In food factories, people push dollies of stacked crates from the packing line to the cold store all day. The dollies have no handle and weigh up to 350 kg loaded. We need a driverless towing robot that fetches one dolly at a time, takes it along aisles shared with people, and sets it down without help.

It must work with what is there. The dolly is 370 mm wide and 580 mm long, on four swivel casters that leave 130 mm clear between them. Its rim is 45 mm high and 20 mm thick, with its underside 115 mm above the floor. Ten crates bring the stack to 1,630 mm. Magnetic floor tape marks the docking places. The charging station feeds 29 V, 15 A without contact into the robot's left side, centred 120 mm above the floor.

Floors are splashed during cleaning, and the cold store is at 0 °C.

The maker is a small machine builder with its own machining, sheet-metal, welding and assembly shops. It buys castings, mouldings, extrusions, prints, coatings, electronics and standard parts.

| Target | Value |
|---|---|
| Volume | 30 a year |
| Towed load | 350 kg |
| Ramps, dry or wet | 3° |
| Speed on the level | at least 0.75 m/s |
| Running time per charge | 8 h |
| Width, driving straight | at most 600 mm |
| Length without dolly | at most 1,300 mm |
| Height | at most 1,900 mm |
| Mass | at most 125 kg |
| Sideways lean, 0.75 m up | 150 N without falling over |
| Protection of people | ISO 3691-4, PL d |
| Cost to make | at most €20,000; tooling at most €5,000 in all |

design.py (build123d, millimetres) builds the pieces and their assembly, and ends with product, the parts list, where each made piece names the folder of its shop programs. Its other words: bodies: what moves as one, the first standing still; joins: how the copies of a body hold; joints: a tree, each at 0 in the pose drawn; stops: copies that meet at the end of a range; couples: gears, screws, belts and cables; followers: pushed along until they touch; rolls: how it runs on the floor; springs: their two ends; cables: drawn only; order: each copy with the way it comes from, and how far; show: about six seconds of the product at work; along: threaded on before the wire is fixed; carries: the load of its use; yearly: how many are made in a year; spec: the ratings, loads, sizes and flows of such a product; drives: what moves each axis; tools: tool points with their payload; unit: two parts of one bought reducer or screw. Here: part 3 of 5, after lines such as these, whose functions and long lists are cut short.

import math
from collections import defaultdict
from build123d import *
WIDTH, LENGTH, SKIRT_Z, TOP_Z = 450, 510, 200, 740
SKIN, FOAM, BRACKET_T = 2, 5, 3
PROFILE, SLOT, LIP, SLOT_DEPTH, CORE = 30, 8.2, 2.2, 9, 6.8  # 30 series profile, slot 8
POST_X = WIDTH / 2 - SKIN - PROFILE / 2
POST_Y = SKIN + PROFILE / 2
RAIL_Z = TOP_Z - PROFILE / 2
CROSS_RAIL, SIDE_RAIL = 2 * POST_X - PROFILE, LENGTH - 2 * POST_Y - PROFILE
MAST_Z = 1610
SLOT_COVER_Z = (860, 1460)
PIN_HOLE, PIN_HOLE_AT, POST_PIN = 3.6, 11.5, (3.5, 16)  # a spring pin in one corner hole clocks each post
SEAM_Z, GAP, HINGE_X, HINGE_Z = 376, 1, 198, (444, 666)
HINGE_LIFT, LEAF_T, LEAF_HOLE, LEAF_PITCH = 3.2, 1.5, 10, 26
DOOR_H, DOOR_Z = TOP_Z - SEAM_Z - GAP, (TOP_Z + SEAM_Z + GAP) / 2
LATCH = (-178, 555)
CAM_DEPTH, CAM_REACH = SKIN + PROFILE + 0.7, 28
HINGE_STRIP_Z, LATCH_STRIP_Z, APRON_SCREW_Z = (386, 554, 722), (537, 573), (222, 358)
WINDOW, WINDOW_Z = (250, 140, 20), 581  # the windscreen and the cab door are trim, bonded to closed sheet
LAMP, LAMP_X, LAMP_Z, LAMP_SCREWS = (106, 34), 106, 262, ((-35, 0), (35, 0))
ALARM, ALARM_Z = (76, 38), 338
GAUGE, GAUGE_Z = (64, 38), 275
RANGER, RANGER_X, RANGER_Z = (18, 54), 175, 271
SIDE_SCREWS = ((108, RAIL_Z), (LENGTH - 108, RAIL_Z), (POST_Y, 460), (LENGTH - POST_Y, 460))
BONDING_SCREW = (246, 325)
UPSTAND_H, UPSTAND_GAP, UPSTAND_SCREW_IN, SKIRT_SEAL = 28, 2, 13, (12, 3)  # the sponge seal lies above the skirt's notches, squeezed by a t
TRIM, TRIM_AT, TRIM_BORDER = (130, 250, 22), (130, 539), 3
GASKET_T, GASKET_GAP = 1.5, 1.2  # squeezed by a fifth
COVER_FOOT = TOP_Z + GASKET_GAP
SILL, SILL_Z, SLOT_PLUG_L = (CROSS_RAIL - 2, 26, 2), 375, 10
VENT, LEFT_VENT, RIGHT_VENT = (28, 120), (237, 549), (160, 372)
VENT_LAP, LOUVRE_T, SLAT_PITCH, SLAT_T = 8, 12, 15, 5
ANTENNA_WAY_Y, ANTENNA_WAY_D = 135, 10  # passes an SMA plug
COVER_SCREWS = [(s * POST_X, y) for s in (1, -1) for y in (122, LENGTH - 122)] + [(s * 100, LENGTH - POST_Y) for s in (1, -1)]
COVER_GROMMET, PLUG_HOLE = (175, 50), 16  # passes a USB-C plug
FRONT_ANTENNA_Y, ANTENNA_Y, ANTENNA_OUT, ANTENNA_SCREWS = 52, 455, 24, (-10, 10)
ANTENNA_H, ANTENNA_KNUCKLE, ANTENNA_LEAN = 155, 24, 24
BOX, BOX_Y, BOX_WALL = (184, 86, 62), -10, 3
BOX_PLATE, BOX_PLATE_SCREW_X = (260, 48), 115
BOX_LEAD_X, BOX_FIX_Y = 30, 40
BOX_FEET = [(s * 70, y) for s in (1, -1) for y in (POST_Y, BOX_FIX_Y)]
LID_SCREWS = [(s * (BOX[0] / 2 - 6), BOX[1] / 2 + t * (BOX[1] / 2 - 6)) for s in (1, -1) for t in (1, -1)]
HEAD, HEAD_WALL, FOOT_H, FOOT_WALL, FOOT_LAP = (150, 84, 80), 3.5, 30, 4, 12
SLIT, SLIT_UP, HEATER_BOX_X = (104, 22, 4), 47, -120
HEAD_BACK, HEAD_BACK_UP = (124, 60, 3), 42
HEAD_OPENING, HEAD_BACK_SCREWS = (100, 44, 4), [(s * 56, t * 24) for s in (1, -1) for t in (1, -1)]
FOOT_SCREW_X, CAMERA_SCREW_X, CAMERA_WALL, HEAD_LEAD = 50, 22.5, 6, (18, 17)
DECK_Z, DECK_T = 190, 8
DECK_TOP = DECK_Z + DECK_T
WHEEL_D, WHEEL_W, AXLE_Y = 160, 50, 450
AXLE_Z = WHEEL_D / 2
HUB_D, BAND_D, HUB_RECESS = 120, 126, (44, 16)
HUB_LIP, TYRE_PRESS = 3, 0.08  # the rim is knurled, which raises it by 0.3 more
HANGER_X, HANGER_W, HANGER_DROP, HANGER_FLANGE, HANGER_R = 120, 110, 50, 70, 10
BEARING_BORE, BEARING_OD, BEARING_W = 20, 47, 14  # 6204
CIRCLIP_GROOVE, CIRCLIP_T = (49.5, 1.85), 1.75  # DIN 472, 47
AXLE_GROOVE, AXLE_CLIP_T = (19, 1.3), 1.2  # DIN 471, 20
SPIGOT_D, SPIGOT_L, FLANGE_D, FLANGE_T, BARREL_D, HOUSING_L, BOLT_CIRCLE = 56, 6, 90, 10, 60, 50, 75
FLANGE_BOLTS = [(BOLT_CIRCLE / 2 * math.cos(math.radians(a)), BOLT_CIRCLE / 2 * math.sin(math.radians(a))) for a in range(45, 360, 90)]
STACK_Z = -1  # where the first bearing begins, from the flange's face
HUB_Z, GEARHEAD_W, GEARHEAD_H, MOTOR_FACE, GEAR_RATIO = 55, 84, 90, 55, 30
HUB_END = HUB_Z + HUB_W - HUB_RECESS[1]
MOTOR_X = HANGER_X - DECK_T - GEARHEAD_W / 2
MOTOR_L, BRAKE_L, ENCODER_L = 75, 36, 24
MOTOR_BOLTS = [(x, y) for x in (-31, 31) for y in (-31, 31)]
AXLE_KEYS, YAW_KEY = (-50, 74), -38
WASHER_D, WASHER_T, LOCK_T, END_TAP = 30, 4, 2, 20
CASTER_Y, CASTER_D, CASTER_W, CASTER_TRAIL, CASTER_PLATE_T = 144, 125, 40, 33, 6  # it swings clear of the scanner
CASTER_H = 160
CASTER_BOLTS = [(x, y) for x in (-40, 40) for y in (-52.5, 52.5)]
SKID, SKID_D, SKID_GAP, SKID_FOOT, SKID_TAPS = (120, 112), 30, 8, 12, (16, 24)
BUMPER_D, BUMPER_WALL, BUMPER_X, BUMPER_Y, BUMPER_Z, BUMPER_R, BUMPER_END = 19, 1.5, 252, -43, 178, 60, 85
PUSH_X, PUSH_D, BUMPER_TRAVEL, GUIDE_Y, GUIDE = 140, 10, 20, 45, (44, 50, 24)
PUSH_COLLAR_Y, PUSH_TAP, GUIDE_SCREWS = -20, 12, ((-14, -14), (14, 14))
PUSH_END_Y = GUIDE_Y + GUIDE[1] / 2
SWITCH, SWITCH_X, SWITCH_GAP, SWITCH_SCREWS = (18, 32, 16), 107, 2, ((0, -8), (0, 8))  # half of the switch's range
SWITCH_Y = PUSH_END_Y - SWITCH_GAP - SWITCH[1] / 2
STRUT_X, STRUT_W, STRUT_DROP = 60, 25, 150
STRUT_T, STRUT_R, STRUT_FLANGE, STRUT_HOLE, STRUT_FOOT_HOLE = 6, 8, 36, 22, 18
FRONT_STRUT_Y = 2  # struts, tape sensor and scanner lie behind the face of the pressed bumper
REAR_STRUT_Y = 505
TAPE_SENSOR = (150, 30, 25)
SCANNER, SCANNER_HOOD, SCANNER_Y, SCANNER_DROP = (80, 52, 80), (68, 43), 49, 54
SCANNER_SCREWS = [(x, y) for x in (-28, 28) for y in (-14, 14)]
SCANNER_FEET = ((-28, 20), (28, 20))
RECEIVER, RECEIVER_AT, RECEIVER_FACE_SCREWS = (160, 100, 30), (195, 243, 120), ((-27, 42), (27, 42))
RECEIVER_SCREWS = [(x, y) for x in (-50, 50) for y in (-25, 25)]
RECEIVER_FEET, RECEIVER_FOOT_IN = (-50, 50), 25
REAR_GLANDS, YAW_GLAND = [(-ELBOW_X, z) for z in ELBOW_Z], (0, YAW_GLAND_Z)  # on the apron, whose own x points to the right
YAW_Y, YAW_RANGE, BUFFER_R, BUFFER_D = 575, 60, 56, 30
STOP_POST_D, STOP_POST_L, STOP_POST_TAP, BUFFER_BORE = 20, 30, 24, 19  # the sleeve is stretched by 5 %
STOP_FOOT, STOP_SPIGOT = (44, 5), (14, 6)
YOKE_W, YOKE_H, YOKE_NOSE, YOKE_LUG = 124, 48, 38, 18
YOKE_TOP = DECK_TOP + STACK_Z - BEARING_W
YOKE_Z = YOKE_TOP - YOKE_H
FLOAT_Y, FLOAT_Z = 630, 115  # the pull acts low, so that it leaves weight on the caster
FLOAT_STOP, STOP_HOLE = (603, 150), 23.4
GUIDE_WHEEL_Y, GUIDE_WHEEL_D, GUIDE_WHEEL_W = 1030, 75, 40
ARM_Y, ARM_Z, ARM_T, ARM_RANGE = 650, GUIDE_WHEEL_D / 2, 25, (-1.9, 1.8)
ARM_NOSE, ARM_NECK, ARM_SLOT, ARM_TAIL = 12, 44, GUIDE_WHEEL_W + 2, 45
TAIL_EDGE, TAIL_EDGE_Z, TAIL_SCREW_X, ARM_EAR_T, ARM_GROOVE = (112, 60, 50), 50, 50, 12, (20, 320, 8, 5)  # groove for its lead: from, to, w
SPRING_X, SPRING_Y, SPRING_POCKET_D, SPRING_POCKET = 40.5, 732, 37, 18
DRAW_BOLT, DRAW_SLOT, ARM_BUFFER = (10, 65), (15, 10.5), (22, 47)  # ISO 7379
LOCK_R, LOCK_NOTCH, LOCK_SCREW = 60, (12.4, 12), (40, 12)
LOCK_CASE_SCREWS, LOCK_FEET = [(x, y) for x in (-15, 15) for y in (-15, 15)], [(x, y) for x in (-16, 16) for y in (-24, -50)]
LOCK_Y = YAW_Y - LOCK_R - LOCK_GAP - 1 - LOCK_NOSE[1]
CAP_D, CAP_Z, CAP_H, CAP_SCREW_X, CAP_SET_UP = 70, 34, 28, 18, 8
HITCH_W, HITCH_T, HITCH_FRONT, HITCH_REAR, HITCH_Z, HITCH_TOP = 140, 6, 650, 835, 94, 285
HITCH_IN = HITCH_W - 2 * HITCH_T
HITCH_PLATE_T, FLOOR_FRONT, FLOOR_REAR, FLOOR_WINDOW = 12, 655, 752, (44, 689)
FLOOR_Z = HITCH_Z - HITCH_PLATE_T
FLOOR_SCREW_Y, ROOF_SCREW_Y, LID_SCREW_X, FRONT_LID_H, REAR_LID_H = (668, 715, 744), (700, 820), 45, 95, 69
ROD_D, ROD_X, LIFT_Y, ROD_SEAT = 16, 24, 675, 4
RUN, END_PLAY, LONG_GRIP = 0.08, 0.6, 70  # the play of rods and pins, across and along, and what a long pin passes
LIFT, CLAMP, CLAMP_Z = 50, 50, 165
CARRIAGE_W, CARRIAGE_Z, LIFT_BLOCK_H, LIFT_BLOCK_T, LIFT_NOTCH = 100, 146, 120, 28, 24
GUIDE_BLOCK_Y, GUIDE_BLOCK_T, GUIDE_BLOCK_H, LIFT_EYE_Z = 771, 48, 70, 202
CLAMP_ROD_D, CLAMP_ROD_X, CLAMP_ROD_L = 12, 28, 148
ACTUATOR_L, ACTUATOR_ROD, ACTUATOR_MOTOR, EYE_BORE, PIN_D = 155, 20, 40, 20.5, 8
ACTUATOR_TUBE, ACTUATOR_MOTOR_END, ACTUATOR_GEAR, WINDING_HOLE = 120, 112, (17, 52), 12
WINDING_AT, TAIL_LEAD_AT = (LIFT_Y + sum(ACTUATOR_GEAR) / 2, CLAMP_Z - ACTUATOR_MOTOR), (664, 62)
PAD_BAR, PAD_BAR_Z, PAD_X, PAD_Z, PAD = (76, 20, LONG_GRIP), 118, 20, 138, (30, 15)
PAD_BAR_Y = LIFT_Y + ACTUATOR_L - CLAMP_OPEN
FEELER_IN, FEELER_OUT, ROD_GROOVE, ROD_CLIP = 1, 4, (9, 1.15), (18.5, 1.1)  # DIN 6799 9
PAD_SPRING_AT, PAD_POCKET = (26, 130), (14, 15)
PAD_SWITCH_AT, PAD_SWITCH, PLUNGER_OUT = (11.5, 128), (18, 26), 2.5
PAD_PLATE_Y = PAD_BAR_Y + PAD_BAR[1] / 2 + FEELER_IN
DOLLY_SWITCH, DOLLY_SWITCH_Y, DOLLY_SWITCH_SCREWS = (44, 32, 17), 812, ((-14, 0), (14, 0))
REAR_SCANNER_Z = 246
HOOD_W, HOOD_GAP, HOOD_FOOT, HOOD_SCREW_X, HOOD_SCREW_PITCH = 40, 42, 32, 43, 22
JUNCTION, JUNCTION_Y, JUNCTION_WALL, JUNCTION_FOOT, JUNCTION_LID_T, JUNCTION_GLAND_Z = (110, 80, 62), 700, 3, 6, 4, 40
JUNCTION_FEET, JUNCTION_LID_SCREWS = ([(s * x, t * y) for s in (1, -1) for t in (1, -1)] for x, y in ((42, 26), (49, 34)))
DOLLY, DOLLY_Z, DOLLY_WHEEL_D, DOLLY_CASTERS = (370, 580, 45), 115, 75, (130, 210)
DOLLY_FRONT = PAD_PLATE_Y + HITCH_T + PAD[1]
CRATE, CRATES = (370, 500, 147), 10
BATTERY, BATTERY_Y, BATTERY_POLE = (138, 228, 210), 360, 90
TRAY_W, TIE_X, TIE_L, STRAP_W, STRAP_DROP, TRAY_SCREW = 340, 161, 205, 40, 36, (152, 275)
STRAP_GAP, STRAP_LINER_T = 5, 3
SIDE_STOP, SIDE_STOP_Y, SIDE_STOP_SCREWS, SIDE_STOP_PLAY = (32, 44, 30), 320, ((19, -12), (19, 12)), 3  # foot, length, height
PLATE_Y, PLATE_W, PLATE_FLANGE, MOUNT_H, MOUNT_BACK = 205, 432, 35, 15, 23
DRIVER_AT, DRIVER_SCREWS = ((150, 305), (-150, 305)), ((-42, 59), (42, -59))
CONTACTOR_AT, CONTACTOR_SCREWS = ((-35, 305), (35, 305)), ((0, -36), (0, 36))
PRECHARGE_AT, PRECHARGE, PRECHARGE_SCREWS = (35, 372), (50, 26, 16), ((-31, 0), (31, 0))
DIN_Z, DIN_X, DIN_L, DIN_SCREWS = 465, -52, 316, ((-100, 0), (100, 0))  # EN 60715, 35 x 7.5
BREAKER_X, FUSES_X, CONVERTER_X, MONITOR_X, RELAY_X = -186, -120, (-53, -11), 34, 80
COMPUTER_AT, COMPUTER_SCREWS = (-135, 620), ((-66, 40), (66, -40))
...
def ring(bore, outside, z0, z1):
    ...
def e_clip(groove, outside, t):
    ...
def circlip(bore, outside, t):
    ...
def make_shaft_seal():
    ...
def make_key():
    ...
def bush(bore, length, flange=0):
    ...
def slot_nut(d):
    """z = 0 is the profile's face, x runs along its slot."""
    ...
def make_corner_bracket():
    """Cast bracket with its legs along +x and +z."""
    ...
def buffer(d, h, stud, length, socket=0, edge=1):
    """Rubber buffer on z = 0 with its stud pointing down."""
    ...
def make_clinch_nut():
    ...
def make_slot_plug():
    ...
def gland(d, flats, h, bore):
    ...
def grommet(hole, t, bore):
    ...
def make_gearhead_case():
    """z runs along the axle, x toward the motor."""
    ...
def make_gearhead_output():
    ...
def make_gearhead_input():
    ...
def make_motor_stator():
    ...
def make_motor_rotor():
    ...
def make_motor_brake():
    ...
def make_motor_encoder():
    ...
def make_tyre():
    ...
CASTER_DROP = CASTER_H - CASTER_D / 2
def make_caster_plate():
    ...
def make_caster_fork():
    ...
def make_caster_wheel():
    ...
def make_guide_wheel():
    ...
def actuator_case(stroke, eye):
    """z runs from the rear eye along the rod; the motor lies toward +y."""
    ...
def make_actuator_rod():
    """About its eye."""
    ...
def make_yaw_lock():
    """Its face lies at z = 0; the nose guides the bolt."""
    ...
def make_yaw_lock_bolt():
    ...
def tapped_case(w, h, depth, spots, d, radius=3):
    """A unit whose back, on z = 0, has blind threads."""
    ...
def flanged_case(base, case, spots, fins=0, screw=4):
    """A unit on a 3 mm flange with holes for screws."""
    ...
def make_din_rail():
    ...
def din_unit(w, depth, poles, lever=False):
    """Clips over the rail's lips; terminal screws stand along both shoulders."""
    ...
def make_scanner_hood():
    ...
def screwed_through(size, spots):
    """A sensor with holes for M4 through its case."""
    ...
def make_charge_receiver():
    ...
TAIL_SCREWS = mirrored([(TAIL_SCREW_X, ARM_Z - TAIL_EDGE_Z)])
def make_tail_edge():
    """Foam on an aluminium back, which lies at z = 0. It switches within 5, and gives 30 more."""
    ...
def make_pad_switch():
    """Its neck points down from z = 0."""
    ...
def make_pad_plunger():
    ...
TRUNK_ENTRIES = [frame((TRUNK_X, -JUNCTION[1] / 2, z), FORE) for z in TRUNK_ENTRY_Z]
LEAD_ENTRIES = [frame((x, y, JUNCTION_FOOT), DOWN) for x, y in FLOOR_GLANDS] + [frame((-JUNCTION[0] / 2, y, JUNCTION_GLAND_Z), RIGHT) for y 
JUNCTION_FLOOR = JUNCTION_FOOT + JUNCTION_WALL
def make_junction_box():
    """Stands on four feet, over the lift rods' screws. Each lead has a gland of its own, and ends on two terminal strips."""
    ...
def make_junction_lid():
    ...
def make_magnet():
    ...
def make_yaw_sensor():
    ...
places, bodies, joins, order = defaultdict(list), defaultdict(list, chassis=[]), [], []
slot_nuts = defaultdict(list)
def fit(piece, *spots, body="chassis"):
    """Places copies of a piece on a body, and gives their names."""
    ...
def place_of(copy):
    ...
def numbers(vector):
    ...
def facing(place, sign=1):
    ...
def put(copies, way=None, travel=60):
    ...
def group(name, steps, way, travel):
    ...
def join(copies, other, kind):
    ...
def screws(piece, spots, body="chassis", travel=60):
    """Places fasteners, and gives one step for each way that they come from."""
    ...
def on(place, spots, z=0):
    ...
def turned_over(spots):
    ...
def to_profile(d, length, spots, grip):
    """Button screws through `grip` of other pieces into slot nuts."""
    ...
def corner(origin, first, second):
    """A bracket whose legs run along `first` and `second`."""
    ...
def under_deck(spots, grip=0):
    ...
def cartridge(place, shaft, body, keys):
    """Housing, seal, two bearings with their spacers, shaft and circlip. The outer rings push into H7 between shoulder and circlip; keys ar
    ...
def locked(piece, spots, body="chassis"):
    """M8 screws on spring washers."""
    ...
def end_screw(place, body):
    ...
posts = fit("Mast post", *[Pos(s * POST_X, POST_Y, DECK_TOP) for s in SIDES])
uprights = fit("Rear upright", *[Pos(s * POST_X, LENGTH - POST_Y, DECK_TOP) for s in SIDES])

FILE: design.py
side_rails = fit("Side rail", frame((POST_X, SKIN + PROFILE, RAIL_Z), AFT), frame((-POST_X, LENGTH - SKIN - PROFILE, RAIL_Z), FORE))
cross_rails = fit("Cross rail", *[frame((-CROSS_RAIL / 2, y, z), LEFT) for y, z in ((POST_Y, RAIL_Z), (LENGTH - POST_Y, RAIL_Z), (POST_Y, MAST_Z - PROFILE / 2))])
PROFILES = {copy: size for copies, size in ((posts, MAST_Z - DECK_TOP), (uprights, TOP_Z - DECK_TOP), (side_rails, SIDE_RAIL), (cross_rails, CROSS_RAIL)) for copy in copies}
post_pins = put(join(fit("Spring pin", *[Pos(x, y, DECK_Z) for x, y in POST_PINS]), "Deck-1", "press"), UP, 20)
for s, post in zip(SIDES, posts):  # plugs, bedded in silicone, shut the two slots that lead through the top cover
    slot_nuts[post] += join(fit("Slot plug", *[Pos(s * POST_X, POST_Y, COVER_FOOT + SKIN - SLOT_PLUG_L) * Rot(0, 0, turn) for turn in (0, 90 * s)]), post, "glue")
frame_screws = locked("Cap screw M8x25", under_deck(POST_FEET))
join(posts + uprights, "Deck-1", "glue")  # their feet are bedded in silicone as well, which closes the corners between the upstands
frame_corners = [step for s in SIDES for y, way in ((POST_Y, AFT), (LENGTH - POST_Y, FORE)) for step in (
    *corner((s * POST_X, y + way[1] * PROFILE / 2, TOP_Z - PROFILE), way, DOWN), *corner((s * CROSS_RAIL / 2, y, TOP_Z - PROFILE), (-s, 0, 0), DOWN))]
mast_corners = [step for s in SIDES for step in corner((s * CROSS_RAIL / 2, POST_Y, MAST_Z - PROFILE), (-s, 0, 0), DOWN)]
# The upstands are bedded in silicone, on the deck and against the posts. What gets through slit or notches runs out again in front of them.
upstands = []
for wall, place in [*[("Side", frame((s * UPSTAND_X, LENGTH / 2, DECK_TOP), UP, (0, s, 0))) for s in SIDES],
                    ("End", Pos(0, UPSTAND_Y, DECK_TOP)), ("End", Pos(0, LENGTH - UPSTAND_Y, DECK_TOP) * Rot(0, 0, 180))]:
    sheet, strip = join(fit(f"{wall} upstand", place), "Deck-1", "glue"), place * frame((0, 0, UPSTAND_H - SKIRT_SEAL[0] / 2), FORE)
    upstands += group(sheet[0].lower(), [put(sheet), put(join(fit(f"{wall} seal", strip), sheet[0], "glue"), facing(strip), 20)], UP, 60)
upstands += screws("Button screw M5x8", on(Pos(0, 0, DECK_TOP), UPSTAND_FEET, SKIN))
running_gear = [put(fit("Cable gland", *[Pos(x, y, DECK_TOP) for x, y in DECK_TAPS[20]]), UP, 40)]

# Tape sensors, scanner, receiver and bumper
for name, datum in (("front", Pos(0, FRONT_STRUT_Y, DECK_Z)), ("rear", Pos(0, REAR_STRUT_Y, DECK_Z) * Rot(0, 0, 180))):
    feet = mirrored([(STRUT_X, -STRUT_FOOT_HOLE)])
    running_gear += group(f"{name} tape sensor", [
        put(fit("Tape sensor", datum * frame((0, -STRUT_FOOT_HOLE, -STRUT_DROP), DOWN))), put(fit("Sensor strut", *on(datum, mirrored([(STRUT_X, 0)]))), UP),
        *screws("Button screw M4x12", on(datum, feet, STRUT_T - STRUT_DROP))], DOWN, 150)
    running_gear += screws("Button screw M6x12", turned_over(on(datum, mirrored([(STRUT_X, STRUT_HOLE)]), -STRUT_T)))


def scanner_on(place, hood_way, t, body="chassis"):
    """A scanner with its back on a sheet of thickness t, and the screws that come from behind it."""
    hood = frame((place * Pos(0, 0, SCANNER[2] / 2)).position + Vector(hood_way) * SCANNER[1] / 2, hood_way)
    return [put(fit("Scanner body", place, body=body) + fit("Scanner hood", hood, body=body), facing(place)),
            *screws("Button screw M4x10", turned_over(on(place, SCANNER_SCREWS, -t)), body)]


scanner = Pos(0, SCANNER_Y, DECK_Z)
scanner_steps = group("scanner", [put(fit("Scanner bracket", scanner)), *scanner_on(scanner * frame((0, 0, -SCANNER_DROP), FORE), DOWN, BRACKET_T)], DOWN, 140)
running_gear[1:1] = scanner_steps + screws("Button screw M5x10", turned_over(on(scanner, SCANNER_FEET, -BRACKET_T)))
receiver = frame(RECEIVER_AT, LEFT)
running_gear += group("receiver", [put(fit("Receiver bracket", receiver)), put(fit("Charge receiver", receiver), LEFT),
                                   *screws("Receiver screw", on(receiver, RECEIVER_FACE_SCREWS, RECEIVER[2])),
                                   *screws("Button screw M5x10", turned_over(on(receiver, RECEIVER_SCREWS, -BRACKET_T)))], DOWN, 140)
running_gear += screws("Button screw M6x10", under_deck([(RECEIVER_AT[0] - RECEIVER_FOOT_IN, RECEIVER_AT[1] + y) for y in RECEIVER_FEET], BRACKET_T))
bumper = fit("Bumper", Pos(0, BUMPER_Y, BUMPER_Z), body="bumper")
push_places = [frame((s * PUSH_X, PUSH_COLLAR_Y, BUMPER_Z), AFT) for s in SIDES]
push_rods = join(fit("Push rod", *push_places, body="bumper"), bumper[0], "weld")  # TIG fillet all round
guides = [Pos(s * PUSH_X, GUIDE_Y, DECK_Z - GUIDE[2]) for s in SIDES]
guide_screws = [p for g in guides for p in turned_over(on(g, GUIDE_SCREWS))]
running_gear += [put(fit("Bumper guide", *guides), DOWN), *screws("Washer M5", guide_screws), *screws("Cap screw M5x30", [p * Pos(0, 0, 1) for p in guide_screws])]
running_gear += group("bumper", [
    put(bumper), put(push_rods, AFT, 30), put(join(fit("Bumper plug", *[frame((s * BUMPER_X, BUMPER_END, BUMPER_Z), AFT) for s in SIDES], body="bumper"), bumper[0], "weld"), AFT, 30),
    put(fit("Bumper spring", *push_places, body="bumper"), AFT, 120)], FORE, 160)
flags = [frame((s * PUSH_X, PUSH_END_Y, BUMPER_Z), AFT, (s, 0, 0)) for s in SIDES]
running_gear += [put(fit("Bumper flag", *flags, body="bumper"), AFT, 30), *screws("Button screw M5x12", [flag * Pos(0, 0, BRACKET_T) for flag in flags], "bumper")]
switches = under_deck(mirrored([(SWITCH_X, SWITCH_Y)]))
running_gear += [put(fit("Bumper switch", *switches), DOWN), *screws("Cap screw M4x22", [p for s in switches for p in on(s, SWITCH_SCREWS, SWITCH[2])])]

# Drive units and caster
for s, side in zip(SIDES, ("left", "right")):
    origin, out, wheel, rotor = (s * HANGER_X, AXLE_Y, AXLE_Z), (s, 0, 0), f"{side} wheel", f"{side} rotor"
    axle, motor = frame(origin, out, FORE), frame((s * MOTOR_X, AXLE_Y - MOTOR_FACE, AXLE_Z), FORE)
    steps = cartridge(axle, "Axle", wheel, AXLE_KEYS)
    steps.insert(-1, put(join(fit("Axle circlip", axle * Pos(0, 0, STACK_Z - AXLE_CLIP_T), body=wheel), f"Axle-{len(places['Axle'])}", "snap"), facing(axle, -1), 110))
    steps += [put(fit("Drive hanger", frame(origin, out, (0, s, 0))), facing(axle, -1), 170),
              put(fit("Gearhead case", axle) + fit("Gearhead output", axle, body=wheel) + fit("Gearhead input", motor, body=rotor), facing(axle, -1), 110),
              *screws("Cap screw M6x30", on(axle, FLANGE_BOLTS, FLANGE_T)),
              put(fit("Motor stator", motor) + fit("Motor rotor", motor, body=rotor) + fit("Motor brake", motor * Pos(0, 0, MOTOR_L))
                  + fit("Motor encoder", motor * Pos(0, 0, MOTOR_L + BRAKE_L)), FORE),
              *screws("Cap screw M5x16", on(motor, MOTOR_BOLTS, 8), travel=160)]
    hub, rim = fit("Wheel hub", axle * Pos(0, 0, HUB_Z), body=wheel), axle * Pos(0, 0, HUB_Z + HUB_LIP)
    steps += group(wheel, [put(hub), put(join(fit("Tyre band", rim, body=wheel), hub[0], "press") + fit("Tyre", rim, body=wheel), out)], out, 70)
    running_gear += group(f"{side} drive", steps + end_screw(axle * Pos(0, 0, HUB_END), wheel), DOWN, 200)
running_gear += screws("Cap screw M8x16", [Pos(x, y, DECK_TOP) for x, y in HANGER_FEET])
caster = Pos(0, CASTER_Y, CASTER_H)
running_gear += [put(fit("Caster spacer", *on(caster, CASTER_BOLTS)), DOWN),
                 put(fit("Caster plate", caster) + fit("Caster fork", caster, body="caster fork")
                     + fit("Caster wheel", caster * frame((0, CASTER_TRAIL, -CASTER_DROP), LEFT), body="caster wheel"), DOWN, 200),
                 *locked("Cap screw M8x45", turned_over(on(caster, CASTER_BOLTS, -CASTER_PLATE_T)))]
skids = on(Pos(0, 0, DECK_Z - SKID_L), mirrored([SKID]))
running_gear += [put(fit("Skid leg", *skids), DOWN, 180), *screws("Washer M10", [skid * Pos(0, 0, SKID_L + DECK_T) for skid in skids]),
                 *screws("Cap screw M10x30", [skid * Pos(0, 0, SKID_L + DECK_T + 2) for skid in skids]), *screws("Skid foot", turned_over(skids))]

# Yaw pivot and yoke
pivot, cap, yoke_place = Pos(0, YAW_Y, DECK_TOP), Pos(0, YAW_Y, DECK_TOP + CAP_Z), Pos(0, YAW_Y, YOKE_Z)
yaw_stop = Pos(0, YAW_Y - BUFFER_R, DECK_Z)
yaw_lock = frame((0, LOCK_Y, LOCK_Z), AFT, RIGHT)
hitch = [put(fit("Lock bracket", yaw_lock), DOWN, 180), *screws("Button screw M6x12", under_deck(spread((0, LOCK_Y), LOCK_FEET), STRUT_T)),
         {"put": fit("Yaw lock", yaw_lock) + fit("Yaw lock bolt", yaw_lock, body="lock bolt"), "path": [[0, -26, 0], [0, 0, -150]]},
         *screws("Button screw M5x16", on(yaw_lock, LOCK_CASE_SCREWS, STRUT_T)),
         {"group": "yaw stop", "steps": [put(fit("Yaw stop", yaw_stop)), put(join(fit("Yaw buffer", yaw_stop * Pos(0, 0, -STOP_FOOT[1])), "Yaw stop-1", "press"), DOWN, 40)]},
         {"put": ["@yaw stop"], "path": [[0, 0, -8], [0, 160, 0]]}, *screws("Washer M10", [yaw_stop * Pos(0, 0, DECK_T)]), *screws("Cap screw M10x25", [yaw_stop * Pos(0, 0, DECK_T + 2)])]
hitch += group("yaw pivot", cartridge(pivot, "Yaw shaft", "yoke", [YAW_KEY])[:-1]
               + [put(join(fit("Magnet", pivot * Pos(0, 0, YAW_END - MAGNET[1]), body="yoke"), "Yaw shaft-1", "glue"), UP, 20)], UP, 100)
hitch += [*screws("Cap screw M6x16", on(pivot, FLANGE_BOLTS, FLANGE_T)), put(fit("Sensor cap", cap), UP, 40),
          *screws("Set screw M4x5", [cap * p for p in CAP_SET_SCREWS], travel=15), put(fit("Yaw sensor", cap * Pos(0, 0, CAP_H)), UP, 30),
          *screws("Cap screw M3x8", on(cap, mirrored([(CAP_SCREW_X, 0)]), CAP_H + 3)),
          put(fit("Splash collar", Pos(0, YAW_Y, YOKE_TOP), body="yoke"), DOWN, 80), put(["Key-5"], AFT, 70)]


def bushed(piece, place, y, z, body):
    """A piece that swings between the hitch's sides, with its two flanged bushes."""
    host = fit(piece, place, body=body)
    return [put(host), *[put(join(fit("Flanged bush", frame((s * YOKE_W / 2, y, z), (s, 0, 0)), body=body), host[0], "press"), (s, 0, 0), 30) for s in SIDES]]


def pinned(y, z):
    """A float pin through both of the hitch's sides, with its clips."""
    pin = fit("Float pin", frame((0, y, z), LEFT), body="hitch")
    return [put(pin, LEFT, 160), put(join(fit("Clip 12", *[frame((s * (HITCH_W / 2 + END_PLAY), y, z), (s, 0, 0), UP) for s in SIDES], body="hitch"), pin[0], "snap"), DOWN, 30)]


lock_plate = yoke_place * Pos(0, 0, -HITCH_T)
hitch += group("yoke", [*bushed("Yoke", yoke_place, FLOAT_Y, FLOAT_Z, "yoke"), put(fit("Lock plate", lock_plate, body="yoke"), DOWN, 50),
                        *screws("Button screw M6x16", turned_over(on(lock_plate, mirrored([LOCK_SCREW]))), "yoke")], DOWN, 80)
hitch += locked("Cap screw M8x20", turned_over([lock_plate]), "yoke")


def clevis(piece, place, grip, body, clip_from):
    pin = fit(piece, place, body=body)
    seat = frame((place * Pos(0, 0, -grip - END_PLAY - 0.7)).position, facing(place), numbers(-Vector(clip_from)))
    return [put(pin, facing(place), grip + 10), put(join(fit("Clip 6", seat, body=body), pin[0], "snap"), clip_from, 15)]


# Carriage and jaw
lift_block, guide_block, pad_bar = Pos(0, LIFT_Y, CARRIAGE_Z), Pos(0, GUIDE_BLOCK_Y, CARRIAGE_Z), Pos(0, PAD_BAR_Y, PAD_BAR_Z)
carriage = [put(fit("Lift block", lift_block, body="carriage"))]
for z, way in ((0, DOWN), (LIFT_BLOCK_H, UP)):
    carriage += [put(join(fit("Lift bush", *[lift_block * frame((s * ROD_X, 0, z), way) for s in SIDES], body="carriage"), "Lift block-1", "press"), way, 30)]
carriage += [put(fit("Clamp actuator", frame((0, LIFT_Y, CLAMP_Z), AFT), body="carriage") + fit("Clamp actuator rod", frame((0, PAD_BAR_Y, CLAMP_Z), AFT), body="jaw"), AFT, 40),
             *clevis("Long pin", lift_block * Pos(0, 0, LONG_GRIP), LONG_GRIP, "carriage", FORE)]
guide_steps = [put(fit("Guide block", guide_block, body="carriage"))]
for way in (FORE, AFT):
    mouths = [frame((s * CLAMP_ROD_X, GUIDE_BLOCK_Y + way[1] * GUIDE_BLOCK_T / 2, CLAMP_Z), way) for s in SIDES]
    guide_steps += [put(join(fit("Clamp bush", *mouths, body="carriage"), "Guide block-1", "press"), way, 30)]
carriage += group("guide block", guide_steps, AFT, 140)
for x, way in ((CARRIAGE_W / 2, LEFT), (-CARRIAGE_W / 2 - HITCH_T, RIGHT)):
    carriage += [put(fit("Hook plate", frame((x, FLOAT_Y, FLOAT_Z), LEFT), body="carriage"), way, 30)]
carriage += screws("Button screw M6x16", [base * p * Pos(0, 0, HITCH_T) for base, spots in ((lift_block, LIFT_BLOCK_SCREWS), (guide_block, GUIDE_BLOCK_SCREWS)) for p in spots], "carriage")
bar_front, pad_plate = PAD_BAR_Y - PAD_BAR[1] / 2, frame((0, PAD_PLATE_Y, PAD_BAR_Z), AFT, RIGHT)
rod_feet, pad_switch = [frame((s * CLAMP_ROD_X, PAD_PLATE_Y, CLAMP_Z), FORE) for s in SIDES], frame((PAD_SWITCH_AT[0], bar_front, PAD_SWITCH_AT[1]), FORE)
pad_seats = [(s * PAD_SPRING_AT[0], PAD_PLATE_Y - PAD_SPRING[2], PAD_SPRING_AT[1]) for s in SIDES]
clamp_rods = fit("Clamp rod", *rod_feet, body="feeler")
feeler = [put(fit("Pad plate", pad_plate, body="feeler")), put(clamp_rods, FORE, 20),
          *screws("Button screw M6x16", on(pad_plate, mirrored([(CLAMP_ROD_X, CLAMP_Z - PAD_BAR_Z)]), HITCH_T), "feeler"),
          put(fit("Clamp pad", *on(pad_plate, mirrored([(PAD_X, PAD_Z - PAD_BAR_Z)]), HITCH_T), body="feeler"), AFT, 30)]
rod_clips = fit("Clip 9", *[foot * Pos(0, 0, ROD_CLIP_Z) * Rot(0, 0, -90) for foot in rod_feet], body="feeler")
jaw = group("jaw", [
    put(fit("Pad bar", pad_bar, body="jaw")), put(join(fit("Clamp bush", *[frame((s * CLAMP_ROD_X, bar_front, CLAMP_Z), FORE) for s in SIDES], body="jaw"), "Pad bar-1", "press"), FORE, 30),
    put(fit("Pad switch", pad_switch, body="jaw") + fit("Pad plunger", pad_switch, body="plunger"), FORE, 30),
    put(fit("Pad spring", *[frame(seat, AFT) for seat in pad_seats], body="jaw"), AFT, 30), *group("feeler", feeler, AFT, 160),
    put([join([clip], rod, "snap")[0] for clip, rod in zip(rod_clips, clamp_rods)], UP, 40)], AFT, 160)
carriage[-4:-4] = jaw + clevis("Long pin", pad_bar * Pos(0, 0, PAD_BAR[2]), PAD_BAR[2], "jaw", AFT)

# Guide arm and hitch frame. The draw bolts squeeze the springs on the bench, and end the arm's way down.
floor, roof = Pos(0, LIFT_Y, FLOOR_Z), Pos(0, LIFT_Y, HITCH_TOP - HITCH_PLATE_T)
rod_spots, seats = mirrored([(ROD_X, 0)]), on(Pos(0, SPRING_Y, SPRING_SEAT), mirrored([(SPRING_X, 0)]))
guide_axle, tail = frame((0, GUIDE_WHEEL_Y, ARM_Z), LEFT), frame((0, GUIDE_WHEEL_Y + ARM_TAIL, TAIL_EDGE_Z), AFT, RIGHT)
arm = [*bushed("Guide arm", Pos(0, ARM_Y, ARM_Z), ARM_Y, ARM_Z, "guide arm"), put(fit("Guide wheel", guide_axle, body="guide wheel"), AFT),
       *clevis("Long pin", guide_axle * Pos(0, 0, LONG_GRIP / 2), LONG_GRIP, "guide arm", UP),
       put(fit("Tail edge", tail, body="guide arm"), AFT), *screws("Button screw M4x20", turned_over(on(tail, TAIL_SCREWS, -ARM_EAR_T)), "guide arm"),
       put([join([sleeve], f"Draw bolt-{k}", "press")[0] for k, sleeve in enumerate(fit("Arm buffer", *seats, body="guide arm"), 1)], UP, 30), put(fit("Float spring", *seats, body="guide arm"), UP)]
box = [put(fit("Hitch floor", floor, body="hitch")), put(fit("Lift rod", *on(Pos(0, LIFT_Y, LIFT_ROD_Z), rod_spots), body="hitch"), UP, 20),
       *screws("Button screw M8x20", turned_over(on(floor, rod_spots)), "hitch"), *group("guide arm", arm, DOWN, 40), *screws("Draw bolt", seats, "guide arm", 90),
       *group("carriage", carriage, UP, 220),
       put(fit("Hitch roof", roof, body="hitch"), UP, 30), *screws("Button screw M8x20", on(roof, rod_spots, HITCH_PLATE_T), "hitch"),
       put(fit("Lift actuator", frame((0, GUIDE_BLOCK_Y, LIFT_EYE_Z + ACTUATOR_L), DOWN, RIGHT), body="hitch")
           + fit("Lift actuator rod", frame((0, GUIDE_BLOCK_Y, LIFT_EYE_Z), DOWN), body="carriage"), UP, 120),
       *clevis("Short pin", frame((0, GUIDE_BLOCK_Y + GUIDE_BLOCK_T / 2, LIFT_EYE_Z), AFT), GUIDE_BLOCK_T, "carriage", UP),
       put(fit("Actuator bracket", *[Pos(0, GUIDE_BLOCK_Y, HITCH_TOP) * Rot(0, 0, a) for a in (0, 180)], body="hitch"), UP, 110),
       *screws("Button screw M5x12", on(Pos(0, 0, HITCH_TOP), HOOD_SCREWS, BRACKET_T), "hitch"),
       *clevis("Short pin", frame((HOOD_GAP / 2 + BRACKET_T, GUIDE_BLOCK_Y, HITCH_TOP + HOOD_EYE), LEFT), GUIDE_BLOCK_T, "hitch", UP)]
# The junction box's own screws are sealed under their heads. Its lid carries the second stop button, 210 from the jaw and below the rear door's swing.
junction = Pos(0, JUNCTION_Y, HITCH_TOP)
junction_lid = junction * Pos(0, 0, JUNCTION[2])
box += group("junction box", [put(fit("Junction box", junction, body="hitch")), *screws("Trunk gland", [junction * p for p in TRUNK_ENTRIES], "hitch"),
                              *screws("Lead gland", [junction * p for p in LEAD_ENTRIES], "hitch")], UP, 120)
box += [*screws("Button screw M4x16", on(junction, JUNCTION_FEET, JUNCTION_FLOOR), "hitch", 80),
        *group("junction lid", [put(fit("Junction lid", junction_lid, body="hitch")), put(fit("Stop button", junction_lid * Pos(0, 0, JUNCTION_LID_T), body="hitch"), UP),
                                put(fit("Ring nut", *turned_over([junction_lid]), body="hitch"), DOWN)], UP, 60),
        *screws("Button screw M4x12", on(junction_lid, JUNCTION_LID_SCREWS, JUNCTION_LID_T), "hitch")]
for x, way, lead_hole in ((HITCH_IN / 2, LEFT, "Blanking plug"), (-HITCH_W / 2, RIGHT, "Side grommet")):
    side_plate = fit("Hitch side", frame((x, FLOAT_Y, FLOAT_Z), LEFT), body="hitch")
    plugs = [copy for piece, at in (("Blanking plug", WINDING_AT), (lead_hole, TAIL_LEAD_AT)) for copy in fit(piece, frame((way[0] * HITCH_W / 2, *at), way), body="hitch")]
    box += [put(side_plate, way, 30), put(join(plugs, side_plate[0], "snap"), way, 20)]
box += screws("Button screw M5x16", [base * p * Pos(0, 0, HITCH_T) for base, ys in ((floor, FLOOR_SCREW_Y), (roof, ROOF_SCREW_Y)) for p in edge_places(ys)], "hitch")
box += [put(fit("Hitch lid", frame((0, HITCH_FRONT, ROOF_MID), FORE), body="hitch"), FORE, 30),
        *group("rear scanner", [put(fit("Scanner lid", frame((0, HITCH_REAR, ROOF_MID), AFT, RIGHT), body="hitch")), *scanner_on(frame((0, HITCH_REAR + SKIN, REAR_SCANNER_Z), AFT), UP, SKIN, "hitch")], AFT, 30)]
box += screws("Button screw M4x10", [roof * p * Pos(0, 0, SKIN) for p in ROOF_END_SCREWS], "hitch")
dolly_switch = frame((-HITCH_W / 2, DOLLY_SWITCH_Y, PAD_Z), RIGHT)  # it looks aft at the dolly's rim, wherever the hooks stand
box += [put(fit("Dolly switch", dolly_switch, body="hitch"), RIGHT, 30), *screws("Cap screw M4x22", on(dolly_switch, DOLLY_SWITCH_SCREWS, DOLLY_SWITCH[2]), "hitch"), *pinned(ARM_Y, ARM_Z)]
hitch += [*group("hitch", box, AFT, 120), *pinned(FLOAT_Y, FLOAT_Z)]
hitch += screws("Cap screw M8x12", [frame((s * YOKE_W / 2, *FLOAT_STOP), (s, 0, 0)) for s in SIDES], "yoke")
float_stop = hitch[-2]["put"][0]  # the screws' heads stand in wide holes of the sides

# Electrical plate, heater and batteries
panel = frame((0, PLATE_Y, 0), FORE)
plate = fit("Electrical plate", panel)
wiring = [put(plate), put(join(fit("Standoff", *on(panel, spread(BOARD_AT, BOARD_HOLES), -BRACKET_T)), plate[0], "press"), AFT, 20),
          put(join(fit("Clinch nut", *turned_over(on(panel, PLATE_NUTS, -BRACKET_T))), plate[0], "press"), AFT, 20),
          put(join(fit("Plate grommet", *on(panel, [POWER_GROMMET, SIGNAL_GROMMET, SAFETY_GROMMET])), plate[0], "snap"), FORE, 20),
          put(fit("DIN rail", panel * Pos(DIN_X, DIN_Z)), FORE), *screws("Button screw M4x8", on(panel, spread((DIN_X, DIN_Z), DIN_SCREWS), 1))]
rail_units = [put(join(fit(piece, *[panel * Pos(x, DIN_Z) for x in xs]), "DIN rail-1", "snap"), FORE, 30)
              for piece, xs in (("Breaker", [BREAKER_X]), ("Fuse block", [FUSES_X]), ("Converter", CONVERTER_X), ("Speed monitor", [MONITOR_X]), ("Safety relay", [RELAY_X]))]
for piece, ats, spots in (("Motor driver", DRIVER_AT, DRIVER_SCREWS), ("Contactor", CONTACTOR_AT, CONTACTOR_SCREWS), ("Computer", [COMPUTER_AT], COMPUTER_SCREWS),
                          ("Radio", [RADIO_AT], RADIO_SCREWS), ("Inertial unit", [IMU_AT], IMU_SCREWS), ("Precharge resistor", [PRECHARGE_AT], PRECHARGE_SCREWS)):
    wiring += [put(fit(piece, *on(panel, ats)), FORE), *screws("Button screw M4x10", [p for at in ats for p in on(panel, spread(at, spots), 3)])]
BOARD_UP = STANDOFF - BRACKET_T
wiring += [put(fit("IO board", *on(panel, [BOARD_AT], BOARD_UP)), FORE), *screws("Button screw M3x6", on(panel, spread(BOARD_AT, BOARD_HOLES), BOARD_UP + BOARD_T))]
low_mounts = [Pos(s * POST_X, MOUNT_Y, DECK_TOP + SKIN) for s in SIDES]
high_mounts = [frame((s * POST_X, MOUNT_Y, TOP_Z - PROFILE), DOWN) for s in SIDES]
for rail, mount in zip(side_rails, high_mounts):
    slot_nuts[rail] += fit("Slot nut M5", frame(mount.position, DOWN, AFT))
tray, heater = Pos(0, BATTERY_Y, DECK_TOP), Pos(0, HEATER_Y, DECK_TOP)
strap_z, ties = SKIN + BATTERY[2] + STRAP_LINER_T, mirrored([(TIE_X, 0)])
strap, strap_foot = tray * Pos(0, 0, strap_z), strap_z - STRAP_DROP + BRACKET_T
electrics = [*screws("Rubber mount", low_mounts + high_mounts, travel=20), {"group": "electrical plate", "steps": wiring},
             {"put": ["@electrical plate"], "path": [[0, 35, 0], [0, 0, 13], [460, 0, 0]]},
             *screws("Button screw M5x8", [m * Pos(0, 0, MOUNT_H + BRACKET_T) for m in low_mounts + high_mounts]), *rail_units,
             put(fit("Fan heater", heater), UP), *screws("Button screw M4x10", on(heater, HEATER_SCREWS, 3)),
             put(fit("Battery tray", tray), UP, 560), *screws("Button screw M5x8", on(Pos(0, 0, DECK_TOP), mirrored([TRAY_SCREW]), SKIN)),
             *screws("Tie rod", on(tray, ties, TIE_L - DECK_T))]
release = frame((POST_X - PROFILE / 2, POST_Y, RELEASE_Z), RIGHT)  # behind the front door; it opens both brakes without power
electrics += [put(fit("Release lever", release), RIGHT, 30), *to_profile(5, 10, on(release, RELEASE_SCREWS, 3), 3)]
# The batteries, their stops and their strap go in and come out by the rear door.
side_stops = [Pos(s * BATTERY[0], SIDE_STOP_Y, DECK_TOP + SKIN) * Rot(0, 0, 90 - 90 * s) for s in SIDES]
stop_screws = on(Pos(0, 0, DECK_TOP + SKIN), SIDE_STOP_FEET, BRACKET_T)
batteries = [*[{"put": fit("Battery", tray * Pos(s * BATTERY[0] / 2, 0, SKIN) * Rot(0, 0, 90 - 90 * s)), "path": [[0, 0, 190], [0, 700, 0]]} for s in SIDES],
             *[{"put": fit(piece, *spots), "path": [[0, 0, 230], [0, 600, 0]]}
               for piece, spots in (("Battery stop", side_stops), ("Washer M5", stop_screws), ("Button screw M5x12", [p * Pos(0, 0, 1) for p in stop_screws]))],
             {"group": "battery strap", "steps": [put(fit("Battery strap", strap)), put(join(fit("Strap liner", strap * Pos(0, 0, -STRAP_LINER_T)), "Battery strap-1", "glue"), DOWN)]},
             {"put": ["@battery strap"], "path": [[0, 0, 60], [0, 600, 0]]},
             *screws("Washer M6", on(tray, ties, strap_foot)), *screws("Lock nut M6", on(tray, ties, strap_foot + 1.6))]

# Top cover, button box, antennas and head
COVER_Z, COVER_GRIP = COVER_FOOT + SKIN, GASKET_GAP + SKIN
cover, button_box = Pos(0, 0, COVER_FOOT), frame((0, BOX_Y, COVER_Z + BRACKET_T), FORE)
top = group("top cover", [put(fit("Top cover", cover)), put(join(fit("Roof lining", cover * Pos(0, LENGTH / 2, -FOAM)), "Top cover-1", "glue"), DOWN),
                          put(join(fit("Cover gasket", cover * Pos(0, 0, -GASKET_T)), "Top cover-1", "glue"), DOWN),
                          put(join(fit("Cover grommet", *on(cover, mirrored([COVER_GROMMET]), SKIN)), "Top cover-1", "snap"), UP, 20)], UP, 900)
top += to_profile(5, 10, on(cover, COVER_SCREWS, SKIN), COVER_GRIP)
controls = [put(fit("Button box", button_box))]

for piece, spot in zip(("Green button", "Green button", "Yellow button", "Black button", "Stop button"), on(button_box, BUTTONS)):
    controls += [put(fit(piece, spot), FORE), put(fit("Ring nut", spot * Pos(0, 0, -BOX_WALL) * Rot(180, 0, 0)), AFT)]
controls += [put(fit("Box lid", button_box * Pos(0, 0, -BOX[2])), AFT), *screws("Tapping screw", turned_over(on(button_box, LID_SCREWS, -BOX[2]))),
             put(fit("Box plate", Pos(0, 0, COVER_Z)), DOWN), *screws("Tapping screw", turned_over(on(cover, BOX_FEET, SKIN))),
             put(join(fit("Box grommet", *turned_over(on(cover, mirrored([(BOX_LEAD_X, BOX_FIX_Y)]), SKIN))), "Box plate-1", "snap"), DOWN, 20)]
top += group("button box", controls, UP, 60) + to_profile(5, 12, on(cover, mirrored([(BOX_PLATE_SCREW_X, POST_Y)]), SKIN + BRACKET_T), COVER_GRIP + BRACKET_T)
antennas = []
for aerial, lean in ((Pos(POST_X, FRONT_ANTENNA_Y, COVER_Z) * Rot(0, 0, 180), ANTENNA_LEAN), (Pos(-POST_X, ANTENNA_Y, COVER_Z), 0)):
    socket = aerial * Pos(-ANTENNA_OUT, 0, SKIN)
    antennas += [put(fit("Antenna bracket", aerial), UP), *to_profile(5, 12, on(aerial, [(0, y) for y in ANTENNA_SCREWS], SKIN), COVER_GRIP + SKIN),
                 put(fit("Antenna base", socket) + fit("Antenna whip", socket * Pos(0, 0, ANTENNA_KNUCKLE) * Rot(0, lean, 0)), UP),
                 put(fit("Antenna nut", socket * frame((0, 0, -SKIN), DOWN)), DOWN)]
foot = Pos(0, POST_Y, MAST_Z)
housing, lens_z = foot * Pos(0, 0, FOOT_H), FOOT_H + SLIT_UP
head_back = housing * frame((0, HEAD[1] / 2, HEAD_BACK_UP), AFT)
mast_trim = [step for s, post in zip(SIDES, posts) for step in (
    put(join(fit("End cap", Pos(s * POST_X, POST_Y, MAST_Z)), post, "press"), UP, 20),
    put(join(fit("Slot cover", Pos(s * POST_X, SKIN + PROFILE, SLOT_COVER_Z[0])), post, "snap"), AFT, 20))]  # the covers keep the head's cables in the slots
head = [put(fit("Head foot", foot), UP), *to_profile(5, 12, on(foot, mirrored([(FOOT_SCREW_X, 0)]), FOOT_WALL), FOOT_WALL),
        *[put(join(fit("Head grommet", foot * frame((s * FOOT_W / 2, *HEAD_LEAD), (s, 0, 0))), "Head foot-1", "snap"), (s, 0, 0), 20) for s in SIDES],
        put(fit("Camera", foot * frame((0, -CAMERA_WALL / 2, lens_z), FORE)), FORE),
        *screws("Cap screw M3x12", [foot * frame((s * CAMERA_SCREW_X, CAMERA_WALL / 2, lens_z), AFT) for s in SIDES]),
        *group("camera housing", [put(fit("Camera housing", housing)),
                                  put(join(fit("Camera pane", housing * frame((0, -HEAD[1] / 2, SLIT_UP), FORE)), "Camera housing-1", "glue"), FORE),
                                  put(join(fit("Heating film", housing * frame((0, HEAD_WALL - HEAD[1] / 2, SLIT_UP), AFT)), "Camera housing-1", "glue"), DOWN, 80)], UP, 100),
        *screws("Tapping screw", [housing * frame((s * FOOT_SCREW_X, HEAD[1] / 2, FOOT_LAP / 2), AFT) for s in SIDES]),
        put(fit("Head back", head_back), AFT, 20), *screws("Tapping screw", on(head_back, HEAD_BACK_SCREWS, SKIN)),
        put(fit("Heater box", foot * Pos(HEATER_BOX_X, 0)), UP, 140),
        *to_profile(5, 10, [foot * frame((HEATER_BOX_X + s * 20, PROFILE / 2 + 2, -PROFILE / 2), AFT) for s in SIDES], 2)]

# Side panels. The vent filters peel off their adhesive rim for changing.
left_skin, right_skin = frame((WIDTH / 2 - SKIN, 0, 0), LEFT), frame((-WIDTH / 2, 0, 0), LEFT)
sides = []
for s, side, sheet_place, vent, lead_y, rail in zip(SIDES, ("Left", "Right"), (left_skin, right_skin), (LEFT_VENT, RIGHT_VENT), (ANTENNA_WAY_Y, LENGTH - ANTENNA_WAY_Y), side_rails):
    out, inward = (s, 0, 0), (-s, 0, 0)
    sheet, mouth = fit(f"{side} panel", sheet_place), frame((s * (WIDTH / 2 - SKIN), *vent), inward, (0, -s, 0))
    louvre = join(fit("Vent louvre", mouth), sheet[0], "glue")
    steps = [put(sheet), put(join(fit(f"{side} lining", sheet_place * Pos(0, 0, -FOAM if s > 0 else SKIN)), sheet[0], "glue") + louvre, inward),
             put(join(fit("Vent filter", mouth * Pos(0, 0, LOUVRE_T)), louvre[0], "glue"), inward)]
    if side == "Left":
        steps += [put(join(fit("Side pane", sheet_place * Pos(*TRIM_AT, SKIN)), sheet[0], "glue"), out),
                  put(join(fit("Side trim", sheet_place * Pos(*TRIM_AT, 2 * SKIN)), "Side pane-1", "glue"), out),
                  *screws("Bonding screw", on(sheet_place, [BONDING_SCREW], SKIN)), *screws("Lock nut M3", turned_over(on(sheet_place, [BONDING_SCREW])))]
    sides += [put(join(fit("Lead sleeve", frame((s * WIDTH / 2, lead_y, RAIL_Z), out)), rail, "press"), out, 40), *group(f"{side.lower()} panel", steps, out, 60)]
sides += to_profile(5, 10, on(left_skin, SIDE_SCREWS, SKIN) + turned_over(on(right_skin, SIDE_SCREWS)), SKIN)

# Front and rear: lamp panel, strips, door and latch
ENDS = {"front": frame((0, SKIN, 0), FORE), "rear": frame((0, LENGTH - SKIN, 0), AFT, RIGHT)}
skin = []
for end, face in ENDS.items():
    out, inward, door, latch, title = facing(face), facing(face, -1), f"{end} door", f"{end} latch", end.title()
    apron, lamps = fit(f"{title} apron", face), on(face, mirrored([(LAMP_X, LAMP_Z)]), SKIN)
    steps = [put(apron), put(join(fit("Door sill", face * Pos(0, SILL_Z, -GASKET_T)), apron[0], "glue"), inward), *[put(fit("Lamp base", lamp) + fit("Lamp lens", lamp * Pos(0, 0, 10)), out) for lamp in lamps],
             *screws("Button screw M4x8", [p for lamp in lamps for p in turned_over(on(lamp, LAMP_SCREWS, -SKIN))])]
    if end == "front":
        steps += [put(join(fit("Voice alarm", face * Pos(0, ALARM_Z, SKIN)) + fit("Battery gauge", face * Pos(0, GAUGE_Z, SKIN)), apron[0], "snap"), out)]
    else:
        for size, locknut, spots in (("Elbow gland", "Gland nut", REAR_GLANDS), ("Lead gland", "Lead gland nut", [YAW_GLAND])):
            steps += [put(fit(size, *on(face, spots, SKIN)), out), put(fit(locknut, *turned_over(on(face, spots))), inward)]
    skin += group(f"{end} apron", steps, out, 60) if end == "front" else [{"group": "rear apron", "steps": steps}, {"put": ["@rear apron"], "path": [[0, 0, 15], [0, 12, 0], [0, 0, 600]]}]
    skin += [put(join(fit("Range sensor", *on(face, mirrored([(RANGER_X, RANGER_Z)]), SKIN)), apron[0], "snap"), out, 30),
             put(fit("Hinge strip", face * Pos(POST_X, DOOR_Z)) + fit("Latch strip", face * Pos(-POST_X, DOOR_Z, SKIN) * Rot(0, 180, 0)), out)]
    skin += to_profile(5, 10, on(face, mirrored([(POST_X, z) for z in APRON_SCREW_Z]) + [(POST_X, z) for z in HINGE_STRIP_Z] + [(-POST_X, z) for z in LATCH_STRIP_Z], SKIN), SKIN)
    leaf, lock, hinges = face * Pos(0, DOOR_Z), face * Pos(*LATCH, SKIN), on(face, [(HINGE_X, z) for z in HINGE_Z], SKIN)
    sheet, cam_back = fit("Door", leaf, body=door), lock * Pos(0, 0, -CAM_DEPTH - BRACKET_T)
    steps = [put(sheet), put(join(fit("Door lining", leaf * Pos(0, 0, -FOAM), body=door), sheet[0], "glue"), inward)]
    if end == "front":
        steps += [put(join(fit("Front pane", face * Pos(0, WINDOW_Z, SKIN), body=door), sheet[0], "glue"), out)]
    steps += [put(fit("Latch body", lock, body=door) + fit("Latch knob", lock, body=latch), out), put(fit("Ring nut", lock * frame((0, 0, -SKIN), DOWN), body=door), inward),
              *[put(fit("Fixed leaf", hinge) + fit("Moving leaf", hinge, body=door), out) for hinge in hinges],
              *screws("Button screw M3x8", on(leaf, leaf_holes(HINGE_X - LEAF_HOLE), SKIN + LEAF_T), door),
              *screws("Lock nut M3", turned_over(on(leaf, leaf_holes(HINGE_X - LEAF_HOLE))), door)]
    if end == "rear":
        skin += batteries
    skin += [*group(door, steps, out, 60), *to_profile(3, 10, on(leaf, leaf_holes(HINGE_X + LEAF_HOLE), SKIN + LEAF_T), SKIN + LEAF_T),
             put(fit("Latch cam", cam_back, body=latch), inward, 20), *screws("Washer M5", turned_over([cam_back]), latch, 20),
             *screws("Button screw M5x12", turned_over([cam_back * Pos(0, 0, -1)]), latch, 20)]

# The load
dolly = Pos(0, DOLLY_FRONT + DOLLY[1] / 2, DOLLY_Z)
forks = on(dolly, mirrored([(DOLLY_CASTERS[0], s * DOLLY_CASTERS[1]) for s in SIDES]))
dolly_wheels = [fork * frame((0, 24, DOLLY_WHEEL_D / 2 - DOLLY_Z), LEFT) for fork in forks]
load = [{"put": fit("Dolly deck", dolly, body="dolly") + fit("Dolly fork", *forks, body="dolly") + fit("Dolly wheel", *dolly_wheels, body="dolly"),
         "path": [[0, 0, 45], [0, 300, 0]]}]
for k in range(CRATES):
    below = load[-1]["put"][0]
    load += [put(join(fit("Grey crate" if k == 1 else "Crate", dolly * Pos(0, 0, DOLLY[2] + k * CRATE[2]), body="dolly"), below, "rests"), UP)]


def with_nuts(copy, way, travel):
    """A profile goes in with its slot nuts slid in from the end."""
    return group(copy.lower(), [put([copy]), put(slot_nuts[copy], facing(place_of(copy)), PROFILES[copy])], way, travel)


order += [put(fit("Deck", Pos(0, 0, DECK_Z))), post_pins, *[step for copy in posts + uprights for step in with_nuts(copy, UP, 60)], *frame_screws, *upstands,
          *[step for copy, way in zip(side_rails + cross_rails[:2], (LEFT, RIGHT, FORE, AFT)) for step in with_nuts(copy, way, 60)], *frame_corners,
          *running_gear, *hitch, *electrics, *top, *with_nuts(cross_rails[2], UP, 60), *mast_corners, *mast_trim, *head, *skin, *sides, *antennas, *load]


def copies(piece, shape):
    return [place * shape for place in places[piece]]


if __name__ == "__main__":
    assembly = Compound(children=[
        *copies("Mast post", make_mast_post()),  # Mast post
        *copies("Rear upright", make_rear_upright()),  # Rear upright
        *copies("Side rail", make_side_rail()),  # Side rail
        *copies("Cross rail", make_cross_rail()),  # Cross rail
        *copies("Spring pin", ring(2.2, POST_PIN[0] + 0.05, 0, POST_PIN[1])),  # Spring pin
        *copies("Slot plug", make_slot_plug()),  # Slot plug
        *copies("Lock washer M8", ring(8.1, 14.8, 0, LOCK_T)),  # Lock washer M8
        *copies("Corner bracket", make_corner_bracket()),  # Corner bracket
        *copies("Slot nut M6", slot_nut(6)),  # Slot nut M6
        *copies("Side upstand", make_side_upstand()),  # Side upstand
        *copies("End upstand", make_end_upstand()),  # End upstand
        *copies("Side seal", slab((SIDE_RAIL - GAP, SKIRT_SEAL[0], 0.5), SKIRT_SEAL[1])),  # Side seal
        *copies("End seal", slab((CROSS_RAIL - GAP, SKIRT_SEAL[0], 0.5), SKIRT_SEAL[1])),  # End seal
        *copies("Cable gland", gland(20, 24, 25, 13)),  # Cable gland
        *copies("Tape sensor", tapped_case(*TAPE_SENSOR, mirrored([(STRUT_X, 0)]), 4)),  # Tape sensor
        *copies("Sensor strut", make_sensor_strut()),  # Sensor strut
        *copies("Scanner bracket", make_scanner_bracket()),  # Scanner bracket
        *copies("Scanner body", tapped_case(*SCANNER, SCANNER_SCREWS, 4)),  # Scanner body
        *copies("Scanner hood", make_scanner_hood()),  # Scanner hood
        *copies("Receiver bracket", make_receiver_bracket()),  # Receiver bracket
        *copies("Charge receiver", make_charge_receiver()),  # Charge receiver
        *copies("Receiver screw", button_screw(4, 8)),  # Receiver screw
        *copies("Bumper", make_bumper()),  # Bumper
        *copies("Push rod", make_push_rod()),  # Push rod
        *copies("Bumper guide", make_bumper_guide()),  # Bumper guide
        *copies("Washer M5", ring(5.3, 10, 0, 1)),  # Washer M5
        *copies("Bumper plug", make_bumper_plug()),  # Bumper plug
        *copies("Bumper spring", make_bumper_spring()),  # Bumper spring
        *copies("Bumper flag", make_bumper_flag()),  # Bumper flag
        *copies("Bumper switch", screwed_through(SWITCH, SWITCH_SCREWS)),  # Bumper switch
        *copies("Bearing housing", make_bearing_housing()),  # Bearing housing
        *copies("Bearing outer ring", ring(29.2, BEARING_OD, 0, BEARING_W)),  # Bearing outer ring
        *copies("Bearing inner ring", ring(BEARING_BORE, 28.6, 0, BEARING_W)),  # Bearing inner ring
        *copies("Axle", make_axle()),  # Axle
        *copies("Shaft seal", make_shaft_seal()),  # Shaft seal
        *copies("Inner spacer", make_inner_spacer()),  # Inner spacer
        *copies("Outer spacer", make_outer_spacer()),  # Outer spacer
        *copies("Circlip", circlip(41, CIRCLIP_GROOVE[0], CIRCLIP_T)),  # Circlip
        *copies("Axle circlip", circlip(AXLE_GROOVE[0], 25, AXLE_CLIP_T)),  # Axle circlip
        *copies("Key", make_key()),  # Key
        *copies("Drive hanger", make_drive_hanger()),  # Drive hanger
        *copies("Gearhead case", make_gearhead_case()),  # Gearhead case
        *copies("Gearhead output", make_gearhead_output()),  # Gearhead output
        *copies("Gearhead input", make_gearhead_input()),  # Gearhead input
        *copies("End washer", make_end_washer()),  # End washer
        *copies("Motor stator", make_motor_stator()),  # Motor stator
        *copies("Motor rotor", make_motor_rotor()),  # Motor rotor
        *copies("Motor brake", make_motor_brake()),  # Motor brake
        *copies("Motor encoder", make_motor_encoder()),  # Motor encoder
        *copies("Wheel hub", make_wheel_hub()),  # Wheel hub
        *copies("Tyre band", ring(HUB_D, BAND_D, 0, WHEEL_W)),  # Tyre band
        *copies("Tyre", make_tyre()),  # Tyre
        *copies("Caster plate", make_caster_plate()),  # Caster plate
        *copies("Caster fork", make_caster_fork()),  # Caster fork
        *copies("Caster wheel", make_caster_wheel()),  # Caster wheel
        *copies("Caster spacer", ring(8.4, 20, 0, DECK_Z - CASTER_H)),  # Caster spacer
        *copies("Skid leg", make_skid_leg()),  # Skid leg
        *copies("Skid foot", buffer(SKID_D, SKID_FOOT, 8, 12, edge=8)),  # Skid foot
        *copies("Lock bracket", make_lock_bracket()),  # Lock bracket
        *copies("Yaw lock", make_yaw_lock()),  # Yaw lock
        *copies("Yaw lock bolt", make_yaw_lock_bolt()),  # Yaw lock bolt
        *copies("Yaw shaft", make_yaw_shaft()),  # Yaw shaft
        *copies("Magnet", make_magnet()),  # Magnet
        *copies("Sensor cap", make_sensor_cap()),  # Sensor cap
        *copies("Set screw M4x5", threaded_rod(4, 5, 2)),  # Set screw M4x5
        *copies("Yaw sensor", make_yaw_sensor()),  # Yaw sensor
        *copies("Splash collar", make_splash_collar()),  # Splash collar
        *copies("Yaw stop", make_yaw_stop()),  # Yaw stop
        *copies("Yaw buffer", ring(BUFFER_BORE, BUFFER_D, -STOP_POST_L, 0)),  # Yaw buffer
        *copies("Washer M10", ring(10.5, 20, 0, 2)),  # Washer M10
        *copies("Yoke", make_yoke()),  # Yoke
        *copies("Flanged bush", bush(ROD_D, 17, 1.5)),  # Flanged bush
        *copies("Lock plate", make_lock_plate()),  # Lock plate
        *copies("Float spring", make_float_spring()),  # Float spring

        *copies("Lift block", make_lift_block()),  # Lift block
        *copies("Lift bush", bush(ROD_D, 20)),  # Lift bush
        *copies("Clamp actuator", actuator_case(CLAMP, ALONG_Y)),  # Clamp actuator
        *copies("Clamp actuator rod", make_actuator_rod()),  # Clamp actuator rod
        *copies("Long pin", make_long_pin()),  # Long pin
        *copies("Clip 6", e_clip(6, 12, 0.7)),  # Clip 6
        *copies("Guide block", make_guide_block()),  # Guide block
        *copies("Clamp bush", bush(CLAMP_ROD_D, 15)),  # Clamp bush
        *copies("Hook plate", make_hook_plate()),  # Hook plate
        *copies("Pad bar", make_pad_bar()),  # Pad bar
        *copies("Pad plate", make_pad_plate()),  # Pad plate
        *copies("Pad spring", make_pad_spring()),  # Pad spring
        *copies("Pad switch", make_pad_switch()),  # Pad switch
        *copies("Pad plunger", make_pad_plunger()),  # Pad plunger
        *copies("Clip 9", e_clip(ROD_GROOVE[0], *ROD_CLIP)),  # Clip 9
        *copies("Clamp rod", make_clamp_rod()),  # Clamp rod
        *copies("Clamp pad", buffer(*PAD, 6, HITCH_T, edge=10)),  # Clamp pad
        *copies("Dolly switch", screwed_through(DOLLY_SWITCH, DOLLY_SWITCH_SCREWS)),  # Dolly switch
        *copies("Guide arm", make_guide_arm()),  # Guide arm
        *copies("Guide wheel", make_guide_wheel()),  # Guide wheel
        *copies("Tail edge", make_tail_edge()),  # Tail edge
        *copies("Draw bolt", make_draw_bolt()),  # Draw bolt
        *copies("Arm buffer", ring(DRAW_BOLT[0] - 0.5, ARM_BUFFER[0], 0, ARM_BUFFER[1])),  # Arm buffer
        *copies("Hitch floor", make_hitch_floor()),  # Hitch floor
        *copies("Lift rod", make_lift_rod()),  # Lift rod
        *copies("Hitch roof", make_hitch_roof()),  # Hitch roof
        *copies("Lift actuator", actuator_case(LIFT, ALONG_X)),  # Lift actuator
        *copies("Lift actuator rod", make_actuator_rod()),  # Lift actuator rod
        *copies("Short pin", make_short_pin()),  # Short pin
        *copies("Actuator bracket", make_actuator_bracket()),  # Actuator bracket
        *copies("Junction box", make_junction_box()),  # Junction box
        *copies("Junction lid", make_junction_lid()),  # Junction lid
        *copies("Trunk gland", gland(16, 19, 25, 8)),  # Trunk gland
        *copies("Lead gland", gland(12, 15, 22, 6.5)),  # Lead gland
        *copies("Hitch side", make_hitch_side()),  # Hitch side
        *copies("Blanking plug", grommet(WINDING_HOLE, HITCH_T, 0)),  # Blanking plug
        *copies("Side grommet", grommet(WINDING_HOLE, HITCH_T, 4.2)),  # Side grommet
        *copies("Hitch lid", make_hitch_lid()),  # Hitch lid
        *copies("Scanner lid", make_scanner_lid()),  # Scanner lid
        *copies("Float pin", make_float_pin()),  # Float pin
        *copies("Clip 12", e_clip(12, 23, 1.3)),  # Clip 12
        *copies("Electrical plate", make_electrical_plate()),  # Electrical plate
        *copies("Standoff", ring(3, 4.2, 0, STANDOFF)),  # Standoff
        *copies("Clinch nut", make_clinch_nut()),  # Clinch nut
        *copies("Plate grommet", grommet(GROMMET_HOLE, BRACKET_T, 19)),  # Plate grommet
        *copies("DIN rail", make_din_rail()),  # DIN rail
        *copies("Breaker", din_unit(36, 75, 2, True)),  # Breaker
        *copies("Fuse block", din_unit(90, 60, 9)),  # Fuse block
        *copies("Converter", din_unit(40, 105, 4)),  # Converter
        *copies("Safety relay", din_unit(45, 120, 8)),  # Safety relay
        *copies("Speed monitor", din_unit(45, 120, 8)),  # Speed monitor
        *copies("Precharge resistor", flanged_case((72, 16), PRECHARGE, PRECHARGE_SCREWS)),  # Precharge resistor
